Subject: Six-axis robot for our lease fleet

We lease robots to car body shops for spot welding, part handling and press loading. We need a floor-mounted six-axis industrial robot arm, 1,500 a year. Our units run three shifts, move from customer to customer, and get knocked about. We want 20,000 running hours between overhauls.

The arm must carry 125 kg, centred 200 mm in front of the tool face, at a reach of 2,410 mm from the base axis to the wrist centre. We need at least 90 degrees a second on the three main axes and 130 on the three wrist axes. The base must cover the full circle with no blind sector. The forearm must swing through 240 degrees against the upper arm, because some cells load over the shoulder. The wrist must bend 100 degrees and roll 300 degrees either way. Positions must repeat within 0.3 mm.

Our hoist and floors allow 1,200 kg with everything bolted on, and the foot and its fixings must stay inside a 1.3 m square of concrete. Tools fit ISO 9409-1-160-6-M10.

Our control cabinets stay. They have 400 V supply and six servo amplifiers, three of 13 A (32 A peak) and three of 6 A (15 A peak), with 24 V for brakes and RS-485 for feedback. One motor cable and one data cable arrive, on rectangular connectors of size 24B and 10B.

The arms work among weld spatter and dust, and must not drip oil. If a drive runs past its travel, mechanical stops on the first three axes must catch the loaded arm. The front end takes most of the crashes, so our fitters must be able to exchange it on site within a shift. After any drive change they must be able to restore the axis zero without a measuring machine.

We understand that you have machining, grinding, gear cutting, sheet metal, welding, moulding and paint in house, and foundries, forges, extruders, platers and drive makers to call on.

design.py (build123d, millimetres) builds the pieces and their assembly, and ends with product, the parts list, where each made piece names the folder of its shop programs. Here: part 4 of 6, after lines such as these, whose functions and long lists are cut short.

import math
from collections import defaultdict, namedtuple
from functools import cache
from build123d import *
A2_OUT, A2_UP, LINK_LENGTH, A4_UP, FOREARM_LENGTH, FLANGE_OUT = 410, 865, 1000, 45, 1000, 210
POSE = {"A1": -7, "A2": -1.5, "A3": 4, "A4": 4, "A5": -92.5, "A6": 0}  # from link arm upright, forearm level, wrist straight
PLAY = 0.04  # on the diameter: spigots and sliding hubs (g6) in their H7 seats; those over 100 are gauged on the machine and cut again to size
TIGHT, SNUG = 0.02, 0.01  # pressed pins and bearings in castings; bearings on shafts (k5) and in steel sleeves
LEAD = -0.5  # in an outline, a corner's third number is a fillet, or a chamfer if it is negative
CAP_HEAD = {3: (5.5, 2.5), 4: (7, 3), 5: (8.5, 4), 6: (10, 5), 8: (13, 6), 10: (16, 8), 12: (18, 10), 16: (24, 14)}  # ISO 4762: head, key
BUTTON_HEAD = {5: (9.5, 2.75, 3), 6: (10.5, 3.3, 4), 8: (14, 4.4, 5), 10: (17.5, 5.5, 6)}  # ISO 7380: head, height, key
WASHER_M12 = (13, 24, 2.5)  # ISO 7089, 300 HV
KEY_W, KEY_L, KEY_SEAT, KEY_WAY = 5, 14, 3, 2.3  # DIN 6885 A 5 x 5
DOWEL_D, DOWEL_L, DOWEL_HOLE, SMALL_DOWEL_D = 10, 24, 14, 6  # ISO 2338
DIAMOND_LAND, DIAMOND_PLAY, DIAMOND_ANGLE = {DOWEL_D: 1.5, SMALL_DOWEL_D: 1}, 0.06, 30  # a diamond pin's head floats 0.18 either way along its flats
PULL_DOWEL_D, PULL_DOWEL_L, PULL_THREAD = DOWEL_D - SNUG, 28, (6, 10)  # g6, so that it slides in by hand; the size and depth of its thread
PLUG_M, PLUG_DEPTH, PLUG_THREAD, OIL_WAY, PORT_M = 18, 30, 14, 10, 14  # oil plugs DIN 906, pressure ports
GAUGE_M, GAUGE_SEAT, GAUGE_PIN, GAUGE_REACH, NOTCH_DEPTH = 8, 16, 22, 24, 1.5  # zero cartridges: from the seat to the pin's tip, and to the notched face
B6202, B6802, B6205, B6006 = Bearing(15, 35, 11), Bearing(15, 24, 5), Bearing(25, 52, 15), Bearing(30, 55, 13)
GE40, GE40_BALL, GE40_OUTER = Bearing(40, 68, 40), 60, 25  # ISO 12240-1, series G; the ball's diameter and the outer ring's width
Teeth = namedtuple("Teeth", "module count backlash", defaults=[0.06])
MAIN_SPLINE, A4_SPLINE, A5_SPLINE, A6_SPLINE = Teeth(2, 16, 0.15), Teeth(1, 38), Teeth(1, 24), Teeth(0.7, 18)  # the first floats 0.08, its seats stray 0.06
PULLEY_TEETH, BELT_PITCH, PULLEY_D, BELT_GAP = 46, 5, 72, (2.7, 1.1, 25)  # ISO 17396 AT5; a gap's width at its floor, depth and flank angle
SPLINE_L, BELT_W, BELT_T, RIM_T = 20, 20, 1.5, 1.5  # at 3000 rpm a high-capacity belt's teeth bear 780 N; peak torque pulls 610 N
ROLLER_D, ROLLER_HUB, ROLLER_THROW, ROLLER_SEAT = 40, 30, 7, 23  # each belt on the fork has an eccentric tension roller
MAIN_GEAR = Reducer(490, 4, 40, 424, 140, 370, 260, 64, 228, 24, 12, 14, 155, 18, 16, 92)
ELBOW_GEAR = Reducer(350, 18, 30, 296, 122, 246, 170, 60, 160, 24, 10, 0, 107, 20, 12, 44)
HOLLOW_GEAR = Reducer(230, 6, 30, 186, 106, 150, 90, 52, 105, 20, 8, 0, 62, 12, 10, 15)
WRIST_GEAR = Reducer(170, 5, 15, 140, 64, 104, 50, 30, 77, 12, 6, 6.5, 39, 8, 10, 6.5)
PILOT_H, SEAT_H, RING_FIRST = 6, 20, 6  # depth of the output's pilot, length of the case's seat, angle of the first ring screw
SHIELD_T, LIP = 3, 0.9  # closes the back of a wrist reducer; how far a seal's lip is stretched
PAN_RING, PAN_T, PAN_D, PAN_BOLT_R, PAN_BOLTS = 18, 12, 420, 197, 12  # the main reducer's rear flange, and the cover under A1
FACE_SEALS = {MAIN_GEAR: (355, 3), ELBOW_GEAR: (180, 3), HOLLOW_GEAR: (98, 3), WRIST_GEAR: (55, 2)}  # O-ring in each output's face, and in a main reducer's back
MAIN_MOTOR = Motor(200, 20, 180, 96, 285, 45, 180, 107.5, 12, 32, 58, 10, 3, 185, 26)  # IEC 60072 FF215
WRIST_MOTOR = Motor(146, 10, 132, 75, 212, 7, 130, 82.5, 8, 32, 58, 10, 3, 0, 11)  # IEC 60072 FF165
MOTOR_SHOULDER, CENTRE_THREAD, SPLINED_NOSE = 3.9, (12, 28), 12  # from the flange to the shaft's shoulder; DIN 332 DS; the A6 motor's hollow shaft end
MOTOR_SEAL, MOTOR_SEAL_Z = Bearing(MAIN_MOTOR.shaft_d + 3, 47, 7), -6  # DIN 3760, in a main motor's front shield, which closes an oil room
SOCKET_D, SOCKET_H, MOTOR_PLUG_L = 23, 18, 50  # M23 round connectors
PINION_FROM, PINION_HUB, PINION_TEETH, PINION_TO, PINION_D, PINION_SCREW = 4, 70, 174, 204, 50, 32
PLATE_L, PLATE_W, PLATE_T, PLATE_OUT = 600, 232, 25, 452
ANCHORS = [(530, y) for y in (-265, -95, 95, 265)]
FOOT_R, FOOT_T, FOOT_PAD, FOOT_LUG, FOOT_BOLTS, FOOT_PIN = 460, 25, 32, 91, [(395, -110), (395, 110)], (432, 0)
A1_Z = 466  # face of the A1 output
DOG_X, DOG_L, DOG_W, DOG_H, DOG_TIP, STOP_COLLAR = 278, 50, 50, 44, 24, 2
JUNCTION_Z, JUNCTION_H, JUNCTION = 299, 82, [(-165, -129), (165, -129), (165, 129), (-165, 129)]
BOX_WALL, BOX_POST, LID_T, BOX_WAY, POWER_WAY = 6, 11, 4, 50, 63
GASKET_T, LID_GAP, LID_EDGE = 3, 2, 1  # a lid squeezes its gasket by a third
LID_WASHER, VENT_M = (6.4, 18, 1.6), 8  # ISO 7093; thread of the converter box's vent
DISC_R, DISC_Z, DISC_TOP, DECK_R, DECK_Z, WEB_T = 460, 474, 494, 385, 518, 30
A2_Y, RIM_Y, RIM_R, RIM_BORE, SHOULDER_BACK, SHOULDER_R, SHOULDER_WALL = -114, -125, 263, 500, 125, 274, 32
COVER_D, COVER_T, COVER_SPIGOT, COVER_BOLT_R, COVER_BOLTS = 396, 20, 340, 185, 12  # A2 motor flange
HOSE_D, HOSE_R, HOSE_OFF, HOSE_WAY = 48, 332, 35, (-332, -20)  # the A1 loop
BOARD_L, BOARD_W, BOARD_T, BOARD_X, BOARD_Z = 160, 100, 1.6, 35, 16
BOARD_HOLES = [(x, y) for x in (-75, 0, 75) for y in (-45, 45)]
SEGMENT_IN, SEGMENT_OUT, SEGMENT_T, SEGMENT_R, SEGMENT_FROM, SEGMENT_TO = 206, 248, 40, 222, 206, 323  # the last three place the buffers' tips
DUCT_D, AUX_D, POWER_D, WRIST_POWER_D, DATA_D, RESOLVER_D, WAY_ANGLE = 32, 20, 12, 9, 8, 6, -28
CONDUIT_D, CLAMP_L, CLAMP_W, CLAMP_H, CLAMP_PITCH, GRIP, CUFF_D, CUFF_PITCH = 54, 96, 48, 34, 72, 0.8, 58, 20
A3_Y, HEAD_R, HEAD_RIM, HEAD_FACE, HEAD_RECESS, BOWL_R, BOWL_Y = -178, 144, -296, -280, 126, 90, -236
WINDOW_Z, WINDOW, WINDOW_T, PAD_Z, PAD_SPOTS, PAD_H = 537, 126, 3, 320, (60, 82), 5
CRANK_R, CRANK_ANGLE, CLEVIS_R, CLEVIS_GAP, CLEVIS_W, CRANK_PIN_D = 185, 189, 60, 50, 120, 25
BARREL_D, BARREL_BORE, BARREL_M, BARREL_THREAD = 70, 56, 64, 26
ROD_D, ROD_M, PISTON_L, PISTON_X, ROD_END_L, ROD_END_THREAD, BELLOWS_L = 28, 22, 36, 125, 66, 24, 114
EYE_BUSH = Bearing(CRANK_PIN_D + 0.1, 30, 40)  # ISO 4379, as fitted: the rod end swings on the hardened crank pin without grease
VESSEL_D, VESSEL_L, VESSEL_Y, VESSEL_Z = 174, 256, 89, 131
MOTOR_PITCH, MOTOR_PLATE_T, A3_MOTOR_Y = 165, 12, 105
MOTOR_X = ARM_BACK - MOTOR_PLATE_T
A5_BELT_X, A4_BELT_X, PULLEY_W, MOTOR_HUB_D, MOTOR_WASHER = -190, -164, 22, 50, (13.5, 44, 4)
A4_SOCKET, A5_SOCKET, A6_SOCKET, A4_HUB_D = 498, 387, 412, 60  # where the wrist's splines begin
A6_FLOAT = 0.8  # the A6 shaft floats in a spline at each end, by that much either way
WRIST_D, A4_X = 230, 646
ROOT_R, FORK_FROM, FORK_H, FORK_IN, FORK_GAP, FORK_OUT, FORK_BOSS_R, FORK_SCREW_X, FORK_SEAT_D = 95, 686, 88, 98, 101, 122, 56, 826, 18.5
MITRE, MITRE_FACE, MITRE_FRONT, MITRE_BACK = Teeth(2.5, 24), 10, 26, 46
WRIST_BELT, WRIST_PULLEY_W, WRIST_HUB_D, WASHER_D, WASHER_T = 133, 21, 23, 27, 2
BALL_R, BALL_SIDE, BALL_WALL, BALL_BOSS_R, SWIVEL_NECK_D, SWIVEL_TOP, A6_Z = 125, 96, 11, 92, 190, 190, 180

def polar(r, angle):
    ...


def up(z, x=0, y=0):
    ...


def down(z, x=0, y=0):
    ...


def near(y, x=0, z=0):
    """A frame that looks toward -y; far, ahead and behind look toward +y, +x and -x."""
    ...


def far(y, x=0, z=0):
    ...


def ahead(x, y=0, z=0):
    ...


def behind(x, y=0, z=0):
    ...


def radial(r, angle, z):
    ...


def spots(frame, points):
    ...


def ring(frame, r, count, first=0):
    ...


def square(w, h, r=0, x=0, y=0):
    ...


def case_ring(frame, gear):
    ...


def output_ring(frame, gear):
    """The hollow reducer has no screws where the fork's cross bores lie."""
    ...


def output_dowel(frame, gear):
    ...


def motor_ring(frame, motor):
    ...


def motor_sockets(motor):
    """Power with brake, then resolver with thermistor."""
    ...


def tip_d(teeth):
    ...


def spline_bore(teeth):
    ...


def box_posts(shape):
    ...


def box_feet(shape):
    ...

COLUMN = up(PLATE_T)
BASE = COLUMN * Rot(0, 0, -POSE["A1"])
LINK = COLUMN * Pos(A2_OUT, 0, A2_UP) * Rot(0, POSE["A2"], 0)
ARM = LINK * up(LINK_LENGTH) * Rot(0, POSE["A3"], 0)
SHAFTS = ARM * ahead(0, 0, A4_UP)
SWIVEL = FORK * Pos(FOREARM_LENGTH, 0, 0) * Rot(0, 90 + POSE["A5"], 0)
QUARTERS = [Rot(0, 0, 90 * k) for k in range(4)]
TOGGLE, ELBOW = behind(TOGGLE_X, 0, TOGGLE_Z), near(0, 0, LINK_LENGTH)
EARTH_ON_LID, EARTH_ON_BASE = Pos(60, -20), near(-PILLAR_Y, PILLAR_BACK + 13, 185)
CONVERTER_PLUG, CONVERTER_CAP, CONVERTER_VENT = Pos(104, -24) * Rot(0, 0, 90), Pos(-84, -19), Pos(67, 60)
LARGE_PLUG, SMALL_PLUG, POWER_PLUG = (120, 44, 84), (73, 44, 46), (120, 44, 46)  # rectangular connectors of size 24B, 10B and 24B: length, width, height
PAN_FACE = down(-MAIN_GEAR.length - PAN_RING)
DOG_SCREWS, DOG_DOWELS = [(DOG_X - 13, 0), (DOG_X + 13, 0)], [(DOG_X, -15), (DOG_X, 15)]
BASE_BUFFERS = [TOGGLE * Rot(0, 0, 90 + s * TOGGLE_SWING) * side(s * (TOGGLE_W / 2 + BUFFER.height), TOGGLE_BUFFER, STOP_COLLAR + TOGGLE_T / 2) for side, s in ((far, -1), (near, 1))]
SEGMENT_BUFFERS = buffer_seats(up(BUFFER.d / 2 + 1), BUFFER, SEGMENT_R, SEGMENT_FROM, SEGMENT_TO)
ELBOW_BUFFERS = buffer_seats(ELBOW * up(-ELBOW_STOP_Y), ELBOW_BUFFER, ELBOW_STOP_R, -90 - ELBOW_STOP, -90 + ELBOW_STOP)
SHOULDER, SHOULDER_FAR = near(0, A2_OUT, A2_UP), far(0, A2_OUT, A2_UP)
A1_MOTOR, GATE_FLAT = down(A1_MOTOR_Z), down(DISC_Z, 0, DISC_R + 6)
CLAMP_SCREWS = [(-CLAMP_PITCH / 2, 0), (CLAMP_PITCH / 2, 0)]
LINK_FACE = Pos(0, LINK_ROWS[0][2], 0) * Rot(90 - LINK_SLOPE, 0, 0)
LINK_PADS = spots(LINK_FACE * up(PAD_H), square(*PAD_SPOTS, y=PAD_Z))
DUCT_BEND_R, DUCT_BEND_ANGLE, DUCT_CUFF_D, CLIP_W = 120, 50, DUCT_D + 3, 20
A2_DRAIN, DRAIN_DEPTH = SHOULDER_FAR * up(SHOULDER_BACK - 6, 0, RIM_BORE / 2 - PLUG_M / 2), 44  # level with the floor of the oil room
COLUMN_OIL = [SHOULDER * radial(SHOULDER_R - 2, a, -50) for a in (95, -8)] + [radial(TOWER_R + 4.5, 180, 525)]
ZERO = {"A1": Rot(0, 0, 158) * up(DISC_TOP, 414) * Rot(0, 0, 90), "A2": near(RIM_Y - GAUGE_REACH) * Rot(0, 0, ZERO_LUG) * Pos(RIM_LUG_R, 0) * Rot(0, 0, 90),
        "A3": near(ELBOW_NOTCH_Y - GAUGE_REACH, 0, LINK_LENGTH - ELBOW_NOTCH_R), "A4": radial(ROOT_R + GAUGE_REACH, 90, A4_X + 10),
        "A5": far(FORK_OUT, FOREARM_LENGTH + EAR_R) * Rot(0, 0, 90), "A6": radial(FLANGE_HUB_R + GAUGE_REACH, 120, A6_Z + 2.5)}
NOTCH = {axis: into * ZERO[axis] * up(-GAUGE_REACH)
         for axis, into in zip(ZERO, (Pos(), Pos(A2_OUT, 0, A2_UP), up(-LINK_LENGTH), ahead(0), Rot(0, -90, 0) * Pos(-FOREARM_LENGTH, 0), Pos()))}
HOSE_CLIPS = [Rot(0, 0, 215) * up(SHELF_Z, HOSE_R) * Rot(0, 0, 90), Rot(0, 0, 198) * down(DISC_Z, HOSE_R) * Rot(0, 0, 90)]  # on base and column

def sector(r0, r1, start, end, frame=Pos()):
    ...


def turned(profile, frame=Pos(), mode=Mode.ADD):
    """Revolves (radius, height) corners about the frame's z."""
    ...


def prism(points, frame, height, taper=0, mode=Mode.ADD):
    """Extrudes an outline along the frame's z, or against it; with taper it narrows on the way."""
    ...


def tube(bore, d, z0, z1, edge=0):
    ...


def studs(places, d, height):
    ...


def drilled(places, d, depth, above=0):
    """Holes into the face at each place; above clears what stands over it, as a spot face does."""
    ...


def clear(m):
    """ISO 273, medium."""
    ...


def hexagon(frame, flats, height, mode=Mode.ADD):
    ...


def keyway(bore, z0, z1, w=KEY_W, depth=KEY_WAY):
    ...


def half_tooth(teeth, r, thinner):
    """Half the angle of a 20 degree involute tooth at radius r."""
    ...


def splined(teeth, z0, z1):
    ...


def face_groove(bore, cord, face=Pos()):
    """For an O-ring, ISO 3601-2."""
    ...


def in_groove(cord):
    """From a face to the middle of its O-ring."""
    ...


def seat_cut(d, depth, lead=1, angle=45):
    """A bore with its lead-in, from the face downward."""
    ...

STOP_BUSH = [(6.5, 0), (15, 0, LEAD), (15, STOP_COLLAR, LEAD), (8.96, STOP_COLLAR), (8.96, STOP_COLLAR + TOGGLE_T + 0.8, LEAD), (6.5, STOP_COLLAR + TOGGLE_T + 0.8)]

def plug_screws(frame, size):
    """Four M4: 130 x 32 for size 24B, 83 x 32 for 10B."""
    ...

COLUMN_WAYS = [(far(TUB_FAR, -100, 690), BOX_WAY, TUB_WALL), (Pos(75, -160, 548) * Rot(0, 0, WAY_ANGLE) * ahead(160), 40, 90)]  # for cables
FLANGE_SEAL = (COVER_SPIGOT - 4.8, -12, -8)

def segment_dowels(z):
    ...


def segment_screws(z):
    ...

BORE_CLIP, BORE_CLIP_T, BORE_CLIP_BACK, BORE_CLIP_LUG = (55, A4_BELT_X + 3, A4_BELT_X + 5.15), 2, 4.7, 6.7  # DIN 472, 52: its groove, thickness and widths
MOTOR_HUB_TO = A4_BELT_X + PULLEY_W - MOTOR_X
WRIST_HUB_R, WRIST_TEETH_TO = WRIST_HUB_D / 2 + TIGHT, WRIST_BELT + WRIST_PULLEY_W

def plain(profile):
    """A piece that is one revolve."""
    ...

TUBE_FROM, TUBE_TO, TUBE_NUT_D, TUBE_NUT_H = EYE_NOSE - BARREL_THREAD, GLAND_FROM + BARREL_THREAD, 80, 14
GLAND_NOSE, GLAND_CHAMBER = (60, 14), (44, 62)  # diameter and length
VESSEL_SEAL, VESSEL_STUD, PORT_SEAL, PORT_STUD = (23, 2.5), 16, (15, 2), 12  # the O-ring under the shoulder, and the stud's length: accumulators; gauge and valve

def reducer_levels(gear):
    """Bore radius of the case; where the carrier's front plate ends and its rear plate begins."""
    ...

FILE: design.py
@cache
def make_reducer_input(gear):
    """The eccentric shaft, drawn round."""
    _, front, rear = reducer_levels(gear)
    start = A4_SOCKET - A4_X if gear is HOLLOW_GEAR else -gear.length
    end = -PILOT_H * {HOLLOW_GEAR: 2, ELBOW_GEAR: 3}.get(gear, 1)
    with BuildPart() as shaft:
        turned(tube(0, gear.input_d, start, end, -1))
        studs([up(rear + 0.1)], gear.input_d + 6, front - rear - 0.2)
        if gear is WRIST_GEAR:
            drilled([up(end)], B6202.bore, end - start)
            keyway(B6202.bore, start, end)
        elif gear is HOLLOW_GEAR:
            drilled([up(end)], spline_bore(A4_SPLINE), end - start)
            splined(A4_SPLINE, start, start + SPLINE_L + 1)
        else:
            z = PINION_TEETH + (A2_Y - SHOULDER_BACK - COVER_T if gear is MAIN_GEAR else A3_Y - A3_MOTOR_Y)
            drilled([up(z), down(z + PINION_TO - PINION_TEETH)], tip_d(MAIN_SPLINE) + 4, gear.length)
            drilled([up(end)], spline_bore(MAIN_SPLINE), end - start)
            splined(MAIN_SPLINE, z, z + PINION_TO - PINION_TEETH)
    return shaft.part


def main_bearing_width(gear):
    return round(0.19 * gear.length)


@cache
def make_reducer_bearing(gear):
    """One of the preloaded angular-contact pair, as a single ring."""
    return plain(tube(gear.out_d + 0.08, 2 * reducer_levels(gear)[0], 0, main_bearing_width(gear), LEAD))


@cache
def make_reducer_seal(gear):
    bore, r = reducer_levels(gear)[0], gear.out_d / 2
    return plain([(r + 1, 0), (bore, 0), (bore, -7), (bore - 2, -7), (bore - 2, -2), (r + 3, -2), (r + 2, -6), (r - LIP, -6), (r - LIP, -4)])


# ================================================================ bought: servo motors, flange face at z = 0, shaft along +z
def motor_levels(motor):
    """Room radius; ends of the stator; the rear shield."""
    return motor.body / 2 - 9, -motor.flange_t - 16, -round(0.58 * motor.length), -round(0.63 * motor.length)


@cache
def make_motor_case(motor):
    (room, front, _, shield), corner = motor_levels(motor), math.sqrt(2) * motor.corner - motor.body
    with BuildPart() as case:
        prism(square(motor.square, motor.square, -0.12 * motor.square if motor is MAIN_MOTOR else 12), Pos(), -motor.flange_t)
        prism(square(motor.body, motor.body, corner), Pos(), motor.cap - motor.length)
        chamfer(case.edges().group_by(Axis.Z)[0], 4)
        for z in (front, shield):  # the seams of the end shields
            turned(tube(motor.body - 4, 2 * motor.body, z - 1, z), mode=Mode.SUBTRACT)
            prism(square(motor.body - 2, motor.body - 2, corner), up(z), -1)
        turned(tube(0, 0.72 * motor.body, -motor.length, -motor.length / 2, 4))
        turned(tube(0, motor.spigot_d - PLAY, -1, 3.5, LEAD))
        studs([socket * up(-2) for socket in motor_sockets(motor)], SOCKET_D, SOCKET_H + 2)
        drilled([up(front + 8)], 2 * room, front + 8 - shield)
        drilled([up(shield - 12)], 0.62 * motor.body, motor.length + shield - 17)
        drilled([up(4)], motor.shaft_d + 4, 20 - shield)
        drilled([up(4)], motor.spigot_d - 20, 2.5)
        drilled([up(front + 20), up(shield)], 2 * motor.shaft_d + 8, 12)
        drilled(motor_ring(Pos(), motor), clear(motor.bolt_m), motor.flange_t)
        if motor.seal:
            face_groove(motor.seal, 3)
            drilled([up(4)], MOTOR_SEAL.d, 4 - MOTOR_SEAL_Z)
    return case.part


@cache
def make_motor_stator(motor):
    room, front, rear, _ = motor_levels(motor)
    gap = round(0.58 * room) + 0.8
    return plain([(gap, front - 10), (gap + 4, front - 10), (gap + 4, front, 4), (room - 6, front, 4), (room - 6, front - 10), (room, front - 10),
                  (room, rear + 10), (room - 6, rear + 10), (room - 6, rear, 4), (gap + 4, rear, 4), (gap + 4, rear + 10), (gap, rear + 10)])


@cache
def make_motor_rotor(motor, spline=None):
    """A pinion or pulley slides on the keyed shaft, so that no pressing force passes through the motor's bearings."""
    room, front, rear, shield = motor_levels(motor)
    with BuildPart() as rotor:
        turned(tube(0, motor.shaft_d - TIGHT, -1, SPLINED_NOSE if spline else motor.shaft_l, LEAD))
        turned(tube(0, motor.shaft_d + 3, 10 - motor.length, MOTOR_SHOULDER))
        turned(tube(0, motor.shaft_d + 10, shield + 0.1, front + 7.9))
        turned(tube(0, 2 * round(0.58 * room), rear + 10, front - 10))
        if spline:
            turned(seat_cut(spline_bore(spline), SPLINE_L + 5), up(SPLINED_NOSE), Mode.SUBTRACT)
            splined(spline, SPLINED_NOSE - SPLINE_L - A6_FLOAT, SPLINED_NOSE)
        else:
            prism(square(motor.key_w - PLAY, motor.shaft_l - 10, (motor.key_w - PLAY) / 2), ahead(motor.shaft_d / 2 - 3, 0, motor.shaft_l / 2 + 2), motor.key_h + 3)
            drilled([up(motor.shaft_l)], *CENTRE_THREAD)
    return rotor.part


@cache
def make_motor_bearing(motor):
    return plain(tube(motor.shaft_d + 3.06, 2 * motor.shaft_d + 8, -12, 0, LEAD))


@cache
def make_motor_brake(motor, longer=0):
    """Magnet body, armature and friction plate."""
    top, r, bore = motor_levels(motor)[3] - 12, 0.31 * motor.body, motor.shaft_d / 2 + 2
    z = top - longer
    return plain([(bore, top), (r, top), (r, z - 22), (r - 8, z - 22), (r - 8, z - 23), (r - 2, z - 23), (r - 2, z - 27), (r - 8, z - 27), (r - 8, z - 30), (r - 2, z - 30), (r - 2, z - 33), (bore, z - 33)])


@cache
def make_motor_resolver(motor):
    return plain(tube(motor.shaft_d + 4, motor.shaft_d + 34, 5 - motor.length, 27 - motor.length, -1))


@cache
def make_motor_plug():
    with BuildPart() as plug:
        turned([(SOCKET_D / 2, -10), (14, -10, -1), (14, 8, -1), (12, 8), (12, MOTOR_PLUG_L - 12), (9, MOTOR_PLUG_L), (0, MOTOR_PLUG_L), (0, 0), (SOCKET_D / 2, 0)])
    return plug.part


# ================================================================ bought: gears, belts, bearings, fittings
@cache
def make_mitre_gear(bore):
    """Straight bevel, 1:1; the apex is at the origin."""
    m, heel, k = MITRE.module, MITRE.module * MITRE.count / 2, math.sqrt(0.5)
    toe, virtual = 1 - MITRE_FACE * k / heel, Teeth(m, MITRE.count / k)
    tip, hub = (heel + m * k, heel - m * k), max(bore / 2 + 7, 18)

    def gap(scale):
        flank = [(h, 180 / MITRE.count - half_tooth(virtual, heel / k + h * m, 0.14) / k) for h in (-1.25, -0.6, 0, 0.55, 1.1)]
        around = flank + [(h, -a) for h, a in flank[::-1]]
        return Face(Wire.make_polygon([Vector(heel + h * m * k, (heel + h * m * k) * math.tan(math.radians(a)), heel - h * m * k) * scale for h, a in around]))

    with BuildPart() as cutter:
        loft([gap(toe - 0.05), gap(1.05)], ruled=True)
    with BuildPart() as gear:
        turned([(bore / 2, MITRE_FRONT), (2 * heel * toe - MITRE_FRONT, MITRE_FRONT), (tip[0] * toe, tip[1] * toe), tip, (heel - 5, heel + 5), (hub, heel + 5),
                (hub, MITRE_BACK - 1), (bore / 2 + 3, MITRE_BACK - 1), (bore / 2 + 3, MITRE_BACK), (bore / 2, MITRE_BACK, LEAD)])
        keyway(bore, MITRE_FRONT, MITRE_BACK)
        with PolarLocations(0, MITRE.count, 180 / MITRE.count):
            add(cutter.part, mode=Mode.SUBTRACT)
    return gear.part


@cache
def make_belt(centres):
    """Its teeth are left out."""
    with BuildPart() as belt:
        with BuildSketch(), Locations((centres / 2, 0)):
            SlotCenterToCenter(centres, PULLEY_D + 2 * BELT_T)
            SlotCenterToCenter(centres, PULLEY_D + PLAY, mode=Mode.SUBTRACT)
        extrude(amount=BELT_W)
    return belt.part


@cache
def make_tension_hub():
    """Turned by its hexagon about the screw, it takes up 2 mm of belt; drawn at the slack end."""
    with BuildPart() as hub:
        hexagon(Pos(0, -ROLLER_THROW), ROLLER_HUB + 2, WRIST_BELT - FORK_OUT - 0.1)
        studs([Pos(0, -ROLLER_THROW)], ROLLER_HUB - PLAY, ROLLER_SEAT)
        drilled([up(ROLLER_SEAT)], clear(8), ROLLER_SEAT)
    return hub.part


@cache
def make_tension_roller():
    with BuildPart() as roller:
        turned(tube(ROLLER_HUB, ROLLER_D, WRIST_BELT - FORK_OUT, WRIST_TEETH_TO - FORK_OUT, LEAD), Pos(0, -ROLLER_THROW))
    return roller.part


@cache
def make_inner_ring(bearing):
    return plain(tube(bearing.bore, bearing.bore + 0.32 * (bearing.d - bearing.bore), 0, bearing.width))


@cache
def make_outer_ring(bearing):
    return plain(tube(bearing.bore + 0.32 * (bearing.d - bearing.bore) + 0.1, bearing.d, 0, bearing.width, -0.3))


@cache
def make_pivot_ball():
    with BuildPart() as ball:
        Sphere(GE40_BALL / 2)
        turned(tube(GE40.bore, GE40.d, -GE40.width / 2, GE40.width / 2), mode=Mode.INTERSECT)
    return ball.part


@cache
def make_pivot_race():
    with BuildPart() as race:
        turned(tube(GE40.bore, GE40.d, -GE40_OUTER / 2, GE40_OUTER / 2, LEAD))
        Sphere((GE40_BALL + 0.1) / 2, mode=Mode.SUBTRACT)
    return race.part


@cache
def make_pull_dowel():
    with BuildPart() as pin:
        turned(tube(0, PULL_DOWEL_D, 0, PULL_DOWEL_L, -1))
        drilled([up(PULL_DOWEL_L)], *PULL_THREAD)
    return pin.part


@cache
def make_diamond_pin(d):
    """Its shank (p6) is pressed in; its head bears on two lands, toward +y and -y, and so only clocks what a spigot or dowel centres."""
    shank, head, land = DOWEL_L / 2, (d - DIAMOND_PLAY) / 2, DIAMOND_LAND[d] / 2
    rim = math.sqrt(head ** 2 - land ** 2)
    waist = land + rim * math.tan(math.radians(DIAMOND_ANGLE))
    with BuildPart() as pin:
        turned([(0, 0), ((d + TIGHT) / 2, 0, LEAD), ((d + TIGHT) / 2, shank), (head, shank), (head, DOWEL_L, -1), (0, DOWEL_L)])
        for side in QUARTERS[::2]:
            prism([(land, d), (land, rim), (waist, 0), (land, -rim), (land, -d), (d, -d), (d, d)], side * up(shank), DOWEL_L, mode=Mode.SUBTRACT)
    return pin.part


@cache
def make_key():
    with BuildPart() as key:
        prism(square(KEY_W, KEY_L, KEY_W / 2), up(-KEY_SEAT), KEY_W)
    return key.part


@cache
def make_circlip(bore, d):
    with BuildPart() as clip:
        extrude(sector(bore / 2, d / 2, 15, 345), 1.5, dir=(0, 0, 1))
    return clip.part


@cache
def make_bore_circlip():
    """As it sits in its groove, with both lugs; its back is drawn evenly wide."""
    r = BORE_CLIP[0] / 2
    with BuildPart() as clip:
        for width, start, end in ((BORE_CLIP_BACK, 15, 345), (BORE_CLIP_LUG, 15, 32), (BORE_CLIP_LUG, 328, 345)):
            extrude(sector(r - width, r, start, end), BORE_CLIP_T, dir=(0, 0, 1))
        drilled(spots(up(BORE_CLIP_T), [polar(r - 4, a) for a in (23, -23)]), 2.5, BORE_CLIP_T)
    return clip.part


@cache
def make_end_cap(size):
    """A rubber-coated steel cup, open toward z."""
    out = size.d / 2 + 0.1
    return plain([(0, 0), (out, 0), (out, size.width, LEAD), (out - 1.5, size.width), (out - 1.5, 1.5), (0, 1.5)])


@cache
def make_shaft_seal(size):
    """Its lip looks along z, toward the oil."""
    r, out, w = size.bore / 2, size.d / 2 + 0.1, size.width
    t = min((size.d - size.bore) / 8, 1.5)
    return plain([(r + t / 2, 0), (out, 0, LEAD), (out, w), (out - t, w), (out - t, t), (r + 1.5 * t, t), (r + t, w - 1), (r, w - 1), (r - t / 3, w - 2)])


@cache
def make_o_ring(bore, cord):
    with BuildPart() as seal:
        Torus((bore + cord) / 2, cord / 2)
    return seal.part


@cache
def make_cap_screw(m, length):
    head, key = CAP_HEAD[m]
    with BuildPart() as screw:
        turned([(0, -length), (m / 2, -length, LEAD), (m / 2, 0), (head / 2, 0), (head / 2, m, -m / 10), (0, m)])
        hexagon(up(m), key, -0.55 * m, Mode.SUBTRACT)
    return screw.part


@cache
def make_button_screw(m, length):
    head, height, key = BUTTON_HEAD[m]
    with BuildPart() as screw:
        turned([(0, -length), (m / 2, -length, LEAD), (m / 2, 0), (head / 2, 0), (head / 2, 0.5 * height, 0.6 * height), (0.25 * head, height), (0, height)])
        hexagon(up(height), key, -0.6 * height, Mode.SUBTRACT)
    return screw.part


@cache
def make_set_screw(m, length):
    with BuildPart() as screw:
        turned(tube(0, m, -length, 0, LEAD))
        hexagon(Pos(), m / 2, -2, Mode.SUBTRACT)
    return screw.part


@cache
def make_hex_bolt(m, length, flats, height, collar=0):
    """Also screw plugs and anchors, which have a collar."""
    with BuildPart() as bolt:
        hexagon(Pos(), flats, height)
        turned([(0, 0), (0.58 * flats, 0), (0.58 * flats, height, -0.08 * flats), (0, height)], mode=Mode.INTERSECT)
        turned(tube(0, m, -length, 1, LEAD))
        if collar:
            studs([Pos()], collar, 3)
    return bolt.part


@cache
def make_ring(bore, d, height, edge=0):
    return plain(tube(bore, d, 0, height, edge))


def on_stud(m, length, profile):
    return [(0, -length), (m / 2, -length, LEAD), (m / 2, 0), *profile, (0, profile[-1][1])]


@cache
def make_buffer(size):
    return plain(on_stud(size.m, 1.5 * size.m, [(size.d / 2, 0), (size.d / 2, size.height, 2)]))


@cache
def make_zero_cartridge():
    """With its cap on and its sprung pin drawn back; the gauge pushes the pin out into the notch."""
    with BuildPart() as cartridge:
        turned(on_stud(GAUGE_M, GAUGE_M, [(6, 0), (6, 18, -1)]))
        turned([(0, -GAUGE_PIN), (2, 3 - GAUGE_PIN), (2, 0), (0, 0)])
        hexagon(Pos(), 13, 10)
    return cartridge.part


@cache
def make_socket_cap():
    return plain(on_stud(PLUG_M, 8, [(15, 0), (15, 14, 3)]))


@cache
def make_nut(m, flats, height):
    with BuildPart() as nut:
        hexagon(Pos(), flats, height)
        drilled([up(height)], m, height)
    return nut.part


@cache
def make_earth_stud():
    with BuildPart() as terminal:
        turned(on_stud(6, 10, [(7, 0), (7, 3), (3, 3), (3, 12, LEAD)]))
        hexagon(up(3), 10, 5)
    return terminal.part


@cache
def make_air_coupling():
    with BuildPart() as elbow:
        turned(on_stud(PLUG_M, 8, [(13, 0), (13, 36, 4)]))
        turned([(0, 0), (9, 0), (9, 22), (12, 22, -1), (12, 70, -1), (7, 70), (7, 84), (0, 84)], behind(0, 0, 22))
    return elbow.part


def connector_gland(size):
    return up(size[2]) if size is LARGE_PLUG else ahead(size[0] / 2, 0, size[2] - 11)


@cache
def make_connector(size):
    """Rectangular industrial connector: flanged socket, locking lever and hood with its gland."""
    length, width, height = size
    with BuildPart() as plug:
        prism(square(length + 20, width, 3), Pos(), 4)
        prism(square(length, width, 4), Pos(), 26)
        prism([(-length / 2, 27), (length / 2, 27), (length / 2 - 0.1 * height, height, 5), (0.1 * height - length / 2, height, 5)], near(width / 2 - 1), width - 2)
        prism(square(length - 6, width - 6, 3), Pos(), 28)
        prism(square(length - 24, 6, 2, y=32), near(width / 2 + 3), width + 6)
        if size is LARGE_PLUG:  # a locking lever round each end
            for s in (1, -1):
                prism([(s * (length / 2 + x), z) for x, z in ((-26, 12), (-26, 20), (12, 34), (14, 28))], near(width / 2 + 2), width + 4)
                prism(square(12, width, x=s * (length / 2 + 6)), up(5), 40, mode=Mode.SUBTRACT)
        turned(tube(0, width / 2, -8, 20, -2), connector_gland(size))
        drilled(plug_screws(up(4), size), clear(4), 4)
    return plug.part


@cache
def make_accumulator():
    """A welded shell with its diaphragm; the oil port is at the origin."""
    r, wall = VESSEL_D / 2, 7
    with BuildPart() as vessel:
        turned(on_stud(ROD_M, VESSEL_STUD, [(20, 0), (20, 8), (r, 22, 62), (r, VESSEL_L - 22, 62), (14, VESSEL_L - 7), (14, VESSEL_L, -2)]))
        turned([(0, -VESSEL_STUD), (6, -VESSEL_STUD), (6, 14), (r - wall, 28, 55), (r - wall, 128), (40, 100, 60), (0, 100)], mode=Mode.SUBTRACT)
        turned([(0, 103), (40, 103, 57), (r - wall, 132), (r - wall, VESSEL_L - 28, 55), (0, VESSEL_L - 13)], mode=Mode.SUBTRACT)
    return vessel.part


BAND_SHELF = up(-34, 0, -VESSEL_D / 2 - 28) * Rot(0, 5, 0)


@cache
def make_band_clip():
    """A hose band with a shelf, which parks the spare connector."""
    with BuildPart() as band:
        turned(tube(0, VESSEL_D + 2, -12, 12), ahead(0))
        prism(square(LARGE_PLUG[0] + 20, LARGE_PLUG[1], 3), BAND_SHELF, -4)
        prism(square(24, 40, y=LARGE_PLUG[1] / 2 + 10), BAND_SHELF, -4)
        turned(tube(0, VESSEL_D, -20, 20), ahead(0), Mode.SUBTRACT)
        drilled(plug_screws(BAND_SHELF, LARGE_PLUG), 4, 4)
    return band.part


@cache
def make_pressure_gauge():
    with BuildPart() as gauge:
        turned(on_stud(PORT_M, PORT_STUD, [(8, 0), (8, 14), (32, 14, 3), (32, 38, 2), (28, 38), (28, 35)]))
        hexagon(Pos(), 24, 12)
        prism([(-2, -6), (2, -6), (0.5, 23), (-0.5, 23)], up(35) * Rot(0, 0, 215), 1.5)
    return gauge.part


SWITCH_PLUG, SWITCH_PLUG_L = radial(0, 240, 32), 36  # leads down and back, clear of the accumulator and the filling valve


@cache
def make_pressure_switch():
    """Opens when the counterbalance loses its nitrogen."""
    with BuildPart() as switch:
        turned(on_stud(PORT_M, 9, [(10.5, 0), (10.5, 42, -1)]))
        hexagon(Pos(), 24, 10)
        turned(tube(0, 14, 0, SWITCH_PLUG_L, -1), SWITCH_PLUG)
    return switch.part


@cache
def make_filling_valve():
    with BuildPart() as valve:
        turned(on_stud(PORT_M, PORT_STUD, [(12, 0), (12, 22), (16, 22, -1), (16, 66, -1), (13, 66), (13, 70), (15, 70), (15, 88, 3)]))
        hexagon(up(30), 30, 16)
    return valve.part


@cache
def make_rod_end():
    """The pin's axis is y; the shank points to -x."""
    with BuildPart() as end:
        turned(tube(0, 72, -17, 17, 5), near(0))
        turned(tube(0, 40, -CLEVIS_GAP / 2 + 2, CLEVIS_GAP / 2 - 2), near(0))
        turned(tube(0, 33, 20, ROD_END_L, -1), behind(0))
        drilled([near(-CLEVIS_GAP)], EYE_BUSH.d, 2 * CLEVIS_GAP)
        drilled([behind(-ROD_END_L)], ROD_M, ROD_END_THREAD + 3)
    return end.part


@cache
def make_lip_ring(bore, d, width):
    """A U-ring whose lips look along z and are drawn into both walls."""
    r, out, wall = bore / 2, d / 2, (d - bore) / 2
    return plain([(r, 0), (out, 0), (out, width / 2), (out + wall / 10, width), (out - wall / 4, width), (r + wall / 2, 0.6 * width), (r + wall / 4, width), (r - wall / 10, width), (r, width / 2)])


@cache
def make_tube_nut():
    with BuildPart() as nut:
        turned(tube(BARREL_M, TUBE_NUT_D, 0, TUBE_NUT_H, LEAD))
        for quarter in QUARTERS:
            prism(square(6, 7, x=TUBE_NUT_D / 2), quarter, TUBE_NUT_H, mode=Mode.SUBTRACT)
    return nut.part


@cache
def make_bellows():
    cuff, folds = GLAND_NOSE[0] / 2, [(52 if k % 2 == 0 else 42, 17 + 5.5 * k) for k in range(13)]
    outside = [(cuff + 3, 0), (cuff + 3, 12), *folds, (ROD_D / 2 + 3, BELLOWS_L - 8), (ROD_D / 2 + 3, BELLOWS_L)]
    return plain([*outside, (ROD_D / 2, BELLOWS_L), (ROD_D / 2, BELLOWS_L - 10), *[(r - 5, z) for r, z in folds[::-1]], (cuff, 15), (cuff, 0)])


@cache
def make_grommet():
    r = BOX_WAY / 2
    return plain([(r - 2, -BOX_WALL), (r, -BOX_WALL, -1), (r, 0), (r + 5, 0), (r + 5, 3, 1.5), (r - 2, 3, 2)])


@cache
def make_cable_seal(d, holes):
    """A cable entry plate that seals and grips each cable; z leads out of the box."""
    with BuildPart() as plate:
        turned([(0, -5), (d / 2 + 5, -5, 2), (d / 2 + 5, 0), (d / 2 + 1.3, 0), (d / 2 + 1.3, BOX_WALL, -2), (0, BOX_WALL)])
        for x, y, size in holes:
            drilled([up(BOX_WALL, x, y)], size, BOX_WALL + 5)
    return plate.part


@cache
def make_conduit_cuff(ribs):
    """A ribbed sleeve that lines a clamp and keeps the conduit from kinking."""
    r, start = CUFF_D / 2, CLAMP_W / 2 + 1
    waves = [(r + out, start + CUFF_PITCH * (k + along)) for k in range(ribs) for out, along in ((0, 0), (5, 0.25), (5, 0.55), (0, 0.8))]
    return plain([(CONDUIT_D / 2, -start), (r, -start), *waves, (CONDUIT_D / 2, waves[-1][1])])


@cache
def make_duct_cuff():
    """A ribbed guard on the duct's bend over the forearm; the clip grips its straight end."""
    section = Plane(far(0, DUCT_BEND_R))
    with BuildPart() as cuff:
        with BuildSketch(section):
            Circle(DUCT_CUFF_D / 2)
            Circle(DUCT_D / 2, mode=Mode.SUBTRACT)
        revolve(axis=Axis.Z, revolution_arc=DUCT_BEND_ANGLE)
        turned(tube(DUCT_D, DUCT_CUFF_D, -CLIP_W, 0), section.location)
        for angle in range(3, DUCT_BEND_ANGLE, 5):
            turned(tube(DUCT_D + 1, DUCT_D + 7, -2.5, 2.5), Rot(0, 0, angle) * section.location)
    return cuff.part


@cache
def make_hose_clip(d, height):
    with BuildPart() as clip:
        turned(on_stud(8, 10, [(8, 0), (8, height - d / 2 - 1)]))
        turned(tube(d - GRIP, d + 7, -CLIP_W / 2, CLIP_W / 2), ahead(0, 0, height))
    return clip.part


# ================================================================ the assembly plan: each copy's place, body, joins and step
# Screws are of class 10.9 and go in with medium thread-locker, as do the counterbalance's threads.
# All gears run in oil, in six rooms that can be filled and drained: A1 to A4, the fork and the swivel housing.
# Every shaft leaves its room through a lip seal, and every joint of a room has an O-ring
PLACES, BODIES, JOINS, ORDER = defaultdict(list), defaultdict(list), [], []


def point(frame):
    return [round(v, 4) for v in frame.position]


def way(frame):
    return [round(v, 7) for v in Plane(frame).z_dir]


def copies(piece, body, *places):
    first = len(PLACES[piece]) + 1
    PLACES[piece] += places
    names = [f"{piece}-{first + k}" for k in range(len(places))]
    BODIES[body] += names
    return names


def put(steps, names, frame, travel):
    """They come in against the frame's z."""
    steps.append({"put": names, "from": way(frame), "travel": travel} if steps else {"put": names})


def fit(steps, piece, body, place, travel=60, along=None, into=None, how="press"):
    """One copy, or several in one step; returns the first one's name."""
    places = place if isinstance(place, list) else [place]
    names = copies(piece, body, *places)
    put(steps, names, places[0] if along is None else along, travel)
    JOINS.extend([name, into, how] for name in names if into)
    return names[0]


def each(steps, piece, body, frame, places, travel=30):
    for place in places:
        fit(steps, piece, body, frame * place, travel)


def screws(steps, m, length, body, places, kind="Screw"):
    fit(steps, f"{kind} M{m}x{length}", body, places, length + 5)


def group(steps, name, own, frame, travel):
    ORDER.append({"group": name, "steps": own})
    put(steps, [f"@{name}"], frame, travel)


def bearing(steps, size, frame, shaft, housing, along=None, travel=80, inner="press", outer="press"):
    """shaft and housing: the body and the copy that each ring sits in; a ring without a join is a sliding fit."""
    rings = copies(f"Inner ring {size}", shaft[0], frame) + copies(f"Outer ring {size}", housing[0], frame)
    put(steps, rings, frame if along is None else along, travel)
    JOINS.extend([name, seat[1], how] for name, seat, how in zip(rings, (shaft, housing), (inner, outer)) if how)


def dowels(steps, body, places, into, piece="Dowel"):
    fit(steps, piece, body, [place * up(-DOWEL_L / 2) for place in places], 40, into=into)


def output_pin(steps, gear, frame, body, into):
    """Pressed in on the bench, with the carrier's back on the anvil."""
    dowels(steps, body, output_dowel(frame, gear), into, "Diamond pin")


def zero(steps, axis, body, frame):
    fit(steps, "Zero cartridge", body, frame * ZERO[axis], 30)


def notch(steps, axis, body, frame, into):
    fit(steps, "Notch post" if axis == "A1" else "Notch pin", body, frame * NOTCH[axis], 20, into=into)


def tensioner(body, frame):
    put(ORDER, copies("Tension hub", body, frame) + copies("Tension roller", body, frame), frame, 100)
    screws(ORDER, 8, 35, body, frame * up(ROLLER_SEAT))


def keys(steps, body, shaft, frame, d, *heights):
    fit(steps, "Key", body, [frame * ahead(d / 2, 0, z) for z in heights], 10, into=shaft)


def reducer(name, gear, frame, case, output, shaft):
    """The steps of a reducer with its O-rings; the last three are the bodies of its case, output and input, the input's with its angle."""
    _, front, rear = reducer_levels(gear)
    steps = []
    put(steps, copies(f"{name} reducer case", case, frame) + copies(f"{name} reducer output", output, frame) + copies(f"{name} reducer input", shaft[0], frame * Rot(0, 0, shaft[1]))
        + copies(f"{name} reducer disc", output, frame, frame * up((rear - front) / 2 - 0.5) * Rot(0, 0, 180))
        + copies(f"{name} reducer bearing", case, frame * up(front + 0.5), frame * up(rear - 0.5 - main_bearing_width(gear)))
        + copies(f"{name} reducer seal", case, frame * up(-gear.step - 0.5)), frame, 0)
    fit(steps, f"{name} reducer O-ring", case, frame * down(-gear.step - gear.flange_t - 10), gear.length)
    fit(steps, "Face O-ring" if gear is MAIN_GEAR else f"{name} face O-ring", output, frame * in_groove(FACE_SEALS[gear][1]), 20)
    return steps


def case_screws(steps, gear, frame, body, length, kind="Screw"):
    screws(steps, gear.ring_m, length, body, case_ring(frame * up(-gear.step - gear.sunk), gear), kind)


def motor(axis, frame, body, spin=0):
    """A motor, with the pinion or pulley on its shaft if it has one, screwed on and plugged in."""
    main, belted, rotor, steps = axis in ("A1", "A2", "A3"), axis in ("A4", "A5"), f"{axis} rotor", []
    size, name = (MAIN_MOTOR, "Main motor") if main else (WRIST_MOTOR, "Wrist motor")
    fixed, turning, (_, front, _, shield) = frame * Rot(0, 0, 180 * main), frame * Rot(0, 0, spin), motor_levels(size)
    shaft = copies("Splined motor rotor" if axis == "A6" else f"{name} rotor", rotor, turning)
    seal = copies("Main motor seal", body, fixed * up(MOTOR_SEAL_Z)) if main else []
    put(steps, [copy for part in ("case", "stator", "brake", "resolver") for copy in copies("Shoulder motor brake" if (axis, part) == ("A2", "brake") else f"{name} {part}", body, fixed)]
        + copies(f"{name} bearing", body, fixed * up(front + 20), fixed * up(shield)) + seal + shaft, frame, 0)
    if main:
        fit(steps, "Motor O-ring", body, frame * in_groove(3), 70)
        fit(steps, "Input pinion", rotor, turning, 70)
        screws(steps, 6, 6, rotor, turning * ahead(size.shaft_d / 2 + size.key_h + 6, 0, PINION_SCREW), "Set screw")
    if belted:
        own = []
        pulley = fit(own, f"{axis} motor pulley", rotor, turning)
        fit(own, "Motor rim", rotor, turning * down((A4_BELT_X if axis == "A4" else A5_BELT_X) - MOTOR_X), 50, into=pulley)
        group(steps, f"{axis} motor pulley", own, frame, 70)
        fit(steps, "Motor washer", rotor, turning * up(MOTOR_HUB_TO), 15)
        screws(steps, CENTRE_THREAD[0], 30, rotor, turning * up(MOTOR_HUB_TO + MOTOR_WASHER[2]), "Bolt")
    group(ORDER, f"{axis} motor", steps, frame * down(0), 220 if main else 110)
    screws(ORDER, size.bolt_m, 35 if belted else 2 * size.flange_t, body, motor_ring(frame * down(-size.flange_t), size))
    PLUGS[axis] = [fixed * socket * up(SOCKET_H) for socket in motor_sockets(size)]
    fit(ORDER, "Motor plug", body, PLUGS[axis], 15)


def end_screw(steps, body, face, washer="Clamp washer"):
    fit(steps, washer, body, face, 15)
    screws(steps, 5, 12, body, face * up(WASHER_T), "Button screw")


def conduit_clamp(body, frame, cuff, toward):
    half = fit(ORDER, "Clamp half", body, frame * down(0), 40, frame)
    fit(ORDER, cuff, body, frame * toward(0), 60, frame, half, "clamp")
    fit(ORDER, "Clamp half", body, frame, 40)
    screws(ORDER, 8, 80, body, spots(frame * up(CLAMP_H - 6), CLAMP_SCREWS))


def connector(steps, piece, size, body, frame):
    fit(steps, piece, body, frame, 20)
    screws(steps, 4, 8, body, plug_screws(frame * up(4), size))


def box(name, shape, height, body, frame, hole, plugs):
    steps, top, entry = [], frame * up(height + LID_GAP + LID_T), frame * down(BOX_WALL, *hole)
    fit(ORDER, f"{name} box", body, frame, 120)
    screws(ORDER, 8, 20, body, spots(frame * up(BOX_WALL), box_feet(shape)))
    fit(ORDER, f"{name} cable seal", body, Plane(entry.position, z_dir=way(entry)).location, height, frame, f"{name} box-1")
    fit(steps, f"{name} lid", body, frame * up(height + LID_GAP))
    for place, size in plugs:
        connector(steps, "Small connector" if size is SMALL_PLUG else "Power connector", size, body, top * place)
    if shape is JUNCTION:
        fit(steps, "Earth stud", body, top * EARTH_ON_LID, 15)
        fit(steps, "Earth nut", body, top * EARTH_ON_LID * down(-LID_T), 15)
    else:
        fit(ORDER, "Resolver board", body, frame * up(BOARD_Z, BOARD_X), 80)
        screws(ORDER, 3, 8, body, spots(frame * up(BOARD_Z + BOARD_T, BOARD_X), BOARD_HOLES))
        fit(steps, "Gauge socket", body, top * CONVERTER_CAP, 15)
        fit(steps, "Lock nut", body, top * CONVERTER_CAP * down(-LID_T), 15)
        fit(steps, "Vent plug", body, top * CONVERTER_VENT, 15)
    fit(ORDER, f"{name} gasket", body, frame * up(height), 15)
    group(ORDER, f"{name} lid", steps, frame, 30)
    fit(ORDER, "Lid washer", body, spots(top, box_posts(shape)), 10)
    screws(ORDER, 6, 16, body, spots(top * up(LID_WASHER[2]), box_posts(shape)), "Button screw")


PLUGS = {}
AXES = {"A1": COLUMN * up(A1_Z), "A2": COLUMN * far(A2_Y, A2_OUT, A2_UP), "A3": ARM * far(A3_Y), "A4": SHAFTS * up(A4_X), "A5": SWIVEL * far(FORK_IN), "A6": SWIVEL * up(A6_Z)}

def base_and_column():
    fit(ORDER, "Base", "base", BASE)
    each(ORDER, "Buffer", "base", BASE, BASE_BUFFERS, 20)
    fit(ORDER, "Stop bush", "base", BASE * TOGGLE, 25)
    fit(ORDER, "Trailing stop", "trailing stop", BASE * TOGGLE * up(STOP_COLLAR + 0.4), 30)
    fit(ORDER, "Washer M12", "base", BASE * TOGGLE * up(STOP_BUSH[-1][1]), 15)
    screws(ORDER, 12, 45, "base", BASE * TOGGLE * up(STOP_BUSH[-1][1] + WASHER_M12[2]))
    fit(ORDER, "Earth stud", "base", BASE * EARTH_ON_BASE, 15)
    fit(ORDER, "Hose clip", "base", BASE * HOSE_CLIPS[0], 15)
    notch(ORDER, "A1", "base", BASE, "Base-1")
    steps = reducer("Main", MAIN_GEAR, AXES["A1"], "base", "column", ("A1 rotor", 0))
    PLACES["Main reducer case"][0] = BASE * up(A1_Z)
    output_pin(steps, MAIN_GEAR, AXES["A1"], "column", "Main reducer output-1")
    group(ORDER, "A1 reducer", steps, COLUMN, 150)
    case_screws(ORDER, MAIN_GEAR, BASE * up(A1_Z), "base", 50)
    steps = []
    fit(steps, "Column", "column", COLUMN)
    dowels(steps, "column", spots(COLUMN * down(DISC_Z), DOG_DOWELS), "Column-1")
    fit(steps, "Stop dog", "column", COLUMN * down(DISC_Z), 20)
    screws(steps, 12, 50, "column", spots(COLUMN * down(DISC_Z - DOG_H + 14), DOG_SCREWS))
    fit(steps, "Hose clip", "column", COLUMN * HOSE_CLIPS[1], 15)
    fit(steps, "Grommet", "column", COLUMN * down(DISC_Z, *HOSE_WAY), 15, into="Column-1")
    fit(steps, "Grommet", "column", COLUMN * COLUMN_WAYS[0][0], 15, into="Column-1")
    group(ORDER, "column", steps, COLUMN, 100)
    screws(ORDER, 16, 170, "column", output_ring(AXES["A1"] * down(-MAIN_GEAR.length), MAIN_GEAR))  # from below, while the base is on its stand
    pan = BASE * up(A1_Z) * PAN_FACE
    fit(ORDER, "Face O-ring", "base", pan * in_groove(3), 20)
    fit(ORDER, "Oil pan", "base", pan, 340)
    screws(ORDER, 6, 20, "base", ring(pan * up(PAN_T), PAN_BOLT_R, PAN_BOLTS))
    fit(ORDER, "Drain elbow", "base", pan * up(PAN_T), 15)
    for k, quarter in enumerate(QUARTERS):
        plate = fit(ORDER, "Floor plate", "base", BASE * quarter, 30, down(0))
        if k % 2:
            fit(ORDER, "Locating pin", "base", BASE * quarter * up(-PLATE_T + 2, *FOOT_PIN), 80, into=plate)
    for piece, z, points, lift in (("Washer M24", FOOT_PAD, FOOT_BOLTS, 30), ("Bolt M24x60", FOOT_PAD + 4, FOOT_BOLTS, 66), ("Floor anchor", 0, ANCHORS, 30)):
        for side in (BASE * quarter for quarter in QUARTERS):
            ORDER.append({"put": copies(piece, "base", *spots(side * up(z), points)), "path": [[0, 0, lift], [400 * v for v in way(side * ahead(0))]]})
    motor("A1", COLUMN * A1_MOTOR, "column")
    each(ORDER, "Oil plug", "column", COLUMN, [*COLUMN_OIL[:2], A2_DRAIN], 15)
    ORDER.append({"put": copies("Oil plug", "column", COLUMN * COLUMN_OIL[2]), "path": [[-60, 0, 0], [0, 0, 600]]})
    zero(ORDER, "A1", "column", COLUMN)
    notch(ORDER, "A2", "column", COLUMN, "Column-1")


def shoulder():
    face, output = COLUMN * SHOULDER * up(-A2_Y), LINK * near(A2_Y)
    steps = reducer("Main", MAIN_GEAR, output, "column", "link arm", ("A2 rotor", POSE["A2"]))
    PLACES["Main reducer case"][1] = face
    output_pin(steps, MAIN_GEAR, output, "link arm", "Main reducer output-2")
    group(ORDER, "A2 reducer", steps, face, 190)
    case_screws(ORDER, MAIN_GEAR, face, "column", 50)
    segment = face * up(-MAIN_GEAR.step)
    steps = []
    fit(steps, "Stop segment", "column", segment)
    each(steps, "Buffer", "column", segment, SEGMENT_BUFFERS, 20)
    dowels(ORDER, "column", [segment * place for place in segment_dowels(0)], "Main reducer case-2")
    group(ORDER, "A2 stop", steps, face, 40)
    screws(ORDER, 10, 45, "column", [segment * place for place in segment_screws(SEGMENT_T - 11)])
    fit(ORDER, "Link arm", "link arm", LINK, 60, face)
    each(ORDER, "Elbow buffer", "link arm", LINK, ELBOW_BUFFERS)
    for axis in ("A2", "A3"):
        zero(ORDER, axis, "link arm", LINK)
    screws(ORDER, 16, 170, "link arm", output_ring(output * down(-MAIN_GEAR.length), MAIN_GEAR))
    back = COLUMN * SHOULDER_FAR * up(SHOULDER_BACK)
    steps = []
    fit(steps, "Motor flange", "column", back)
    fit(steps, "Flange O-ring", "column", back * down(sum(FLANGE_SEAL[1:]) / 2), 20)
    group(ORDER, "motor flange", steps, back, 30)
    screws(ORDER, 10, 40, "column", ring(back * up(COVER_T), COVER_BOLT_R, COVER_BOLTS))
    motor("A2", back * down(COVER_T), "column")
    fit(ORDER, "Window cover", "link arm", LINK * LINK_FACE * up(-WINDOW_T - 2, 0, WINDOW_Z), 15, into="Link arm-1", how="glue")
    screws(ORDER, 8, 10, "link arm", [LINK * place for place in LINK_PADS], "Button screw")
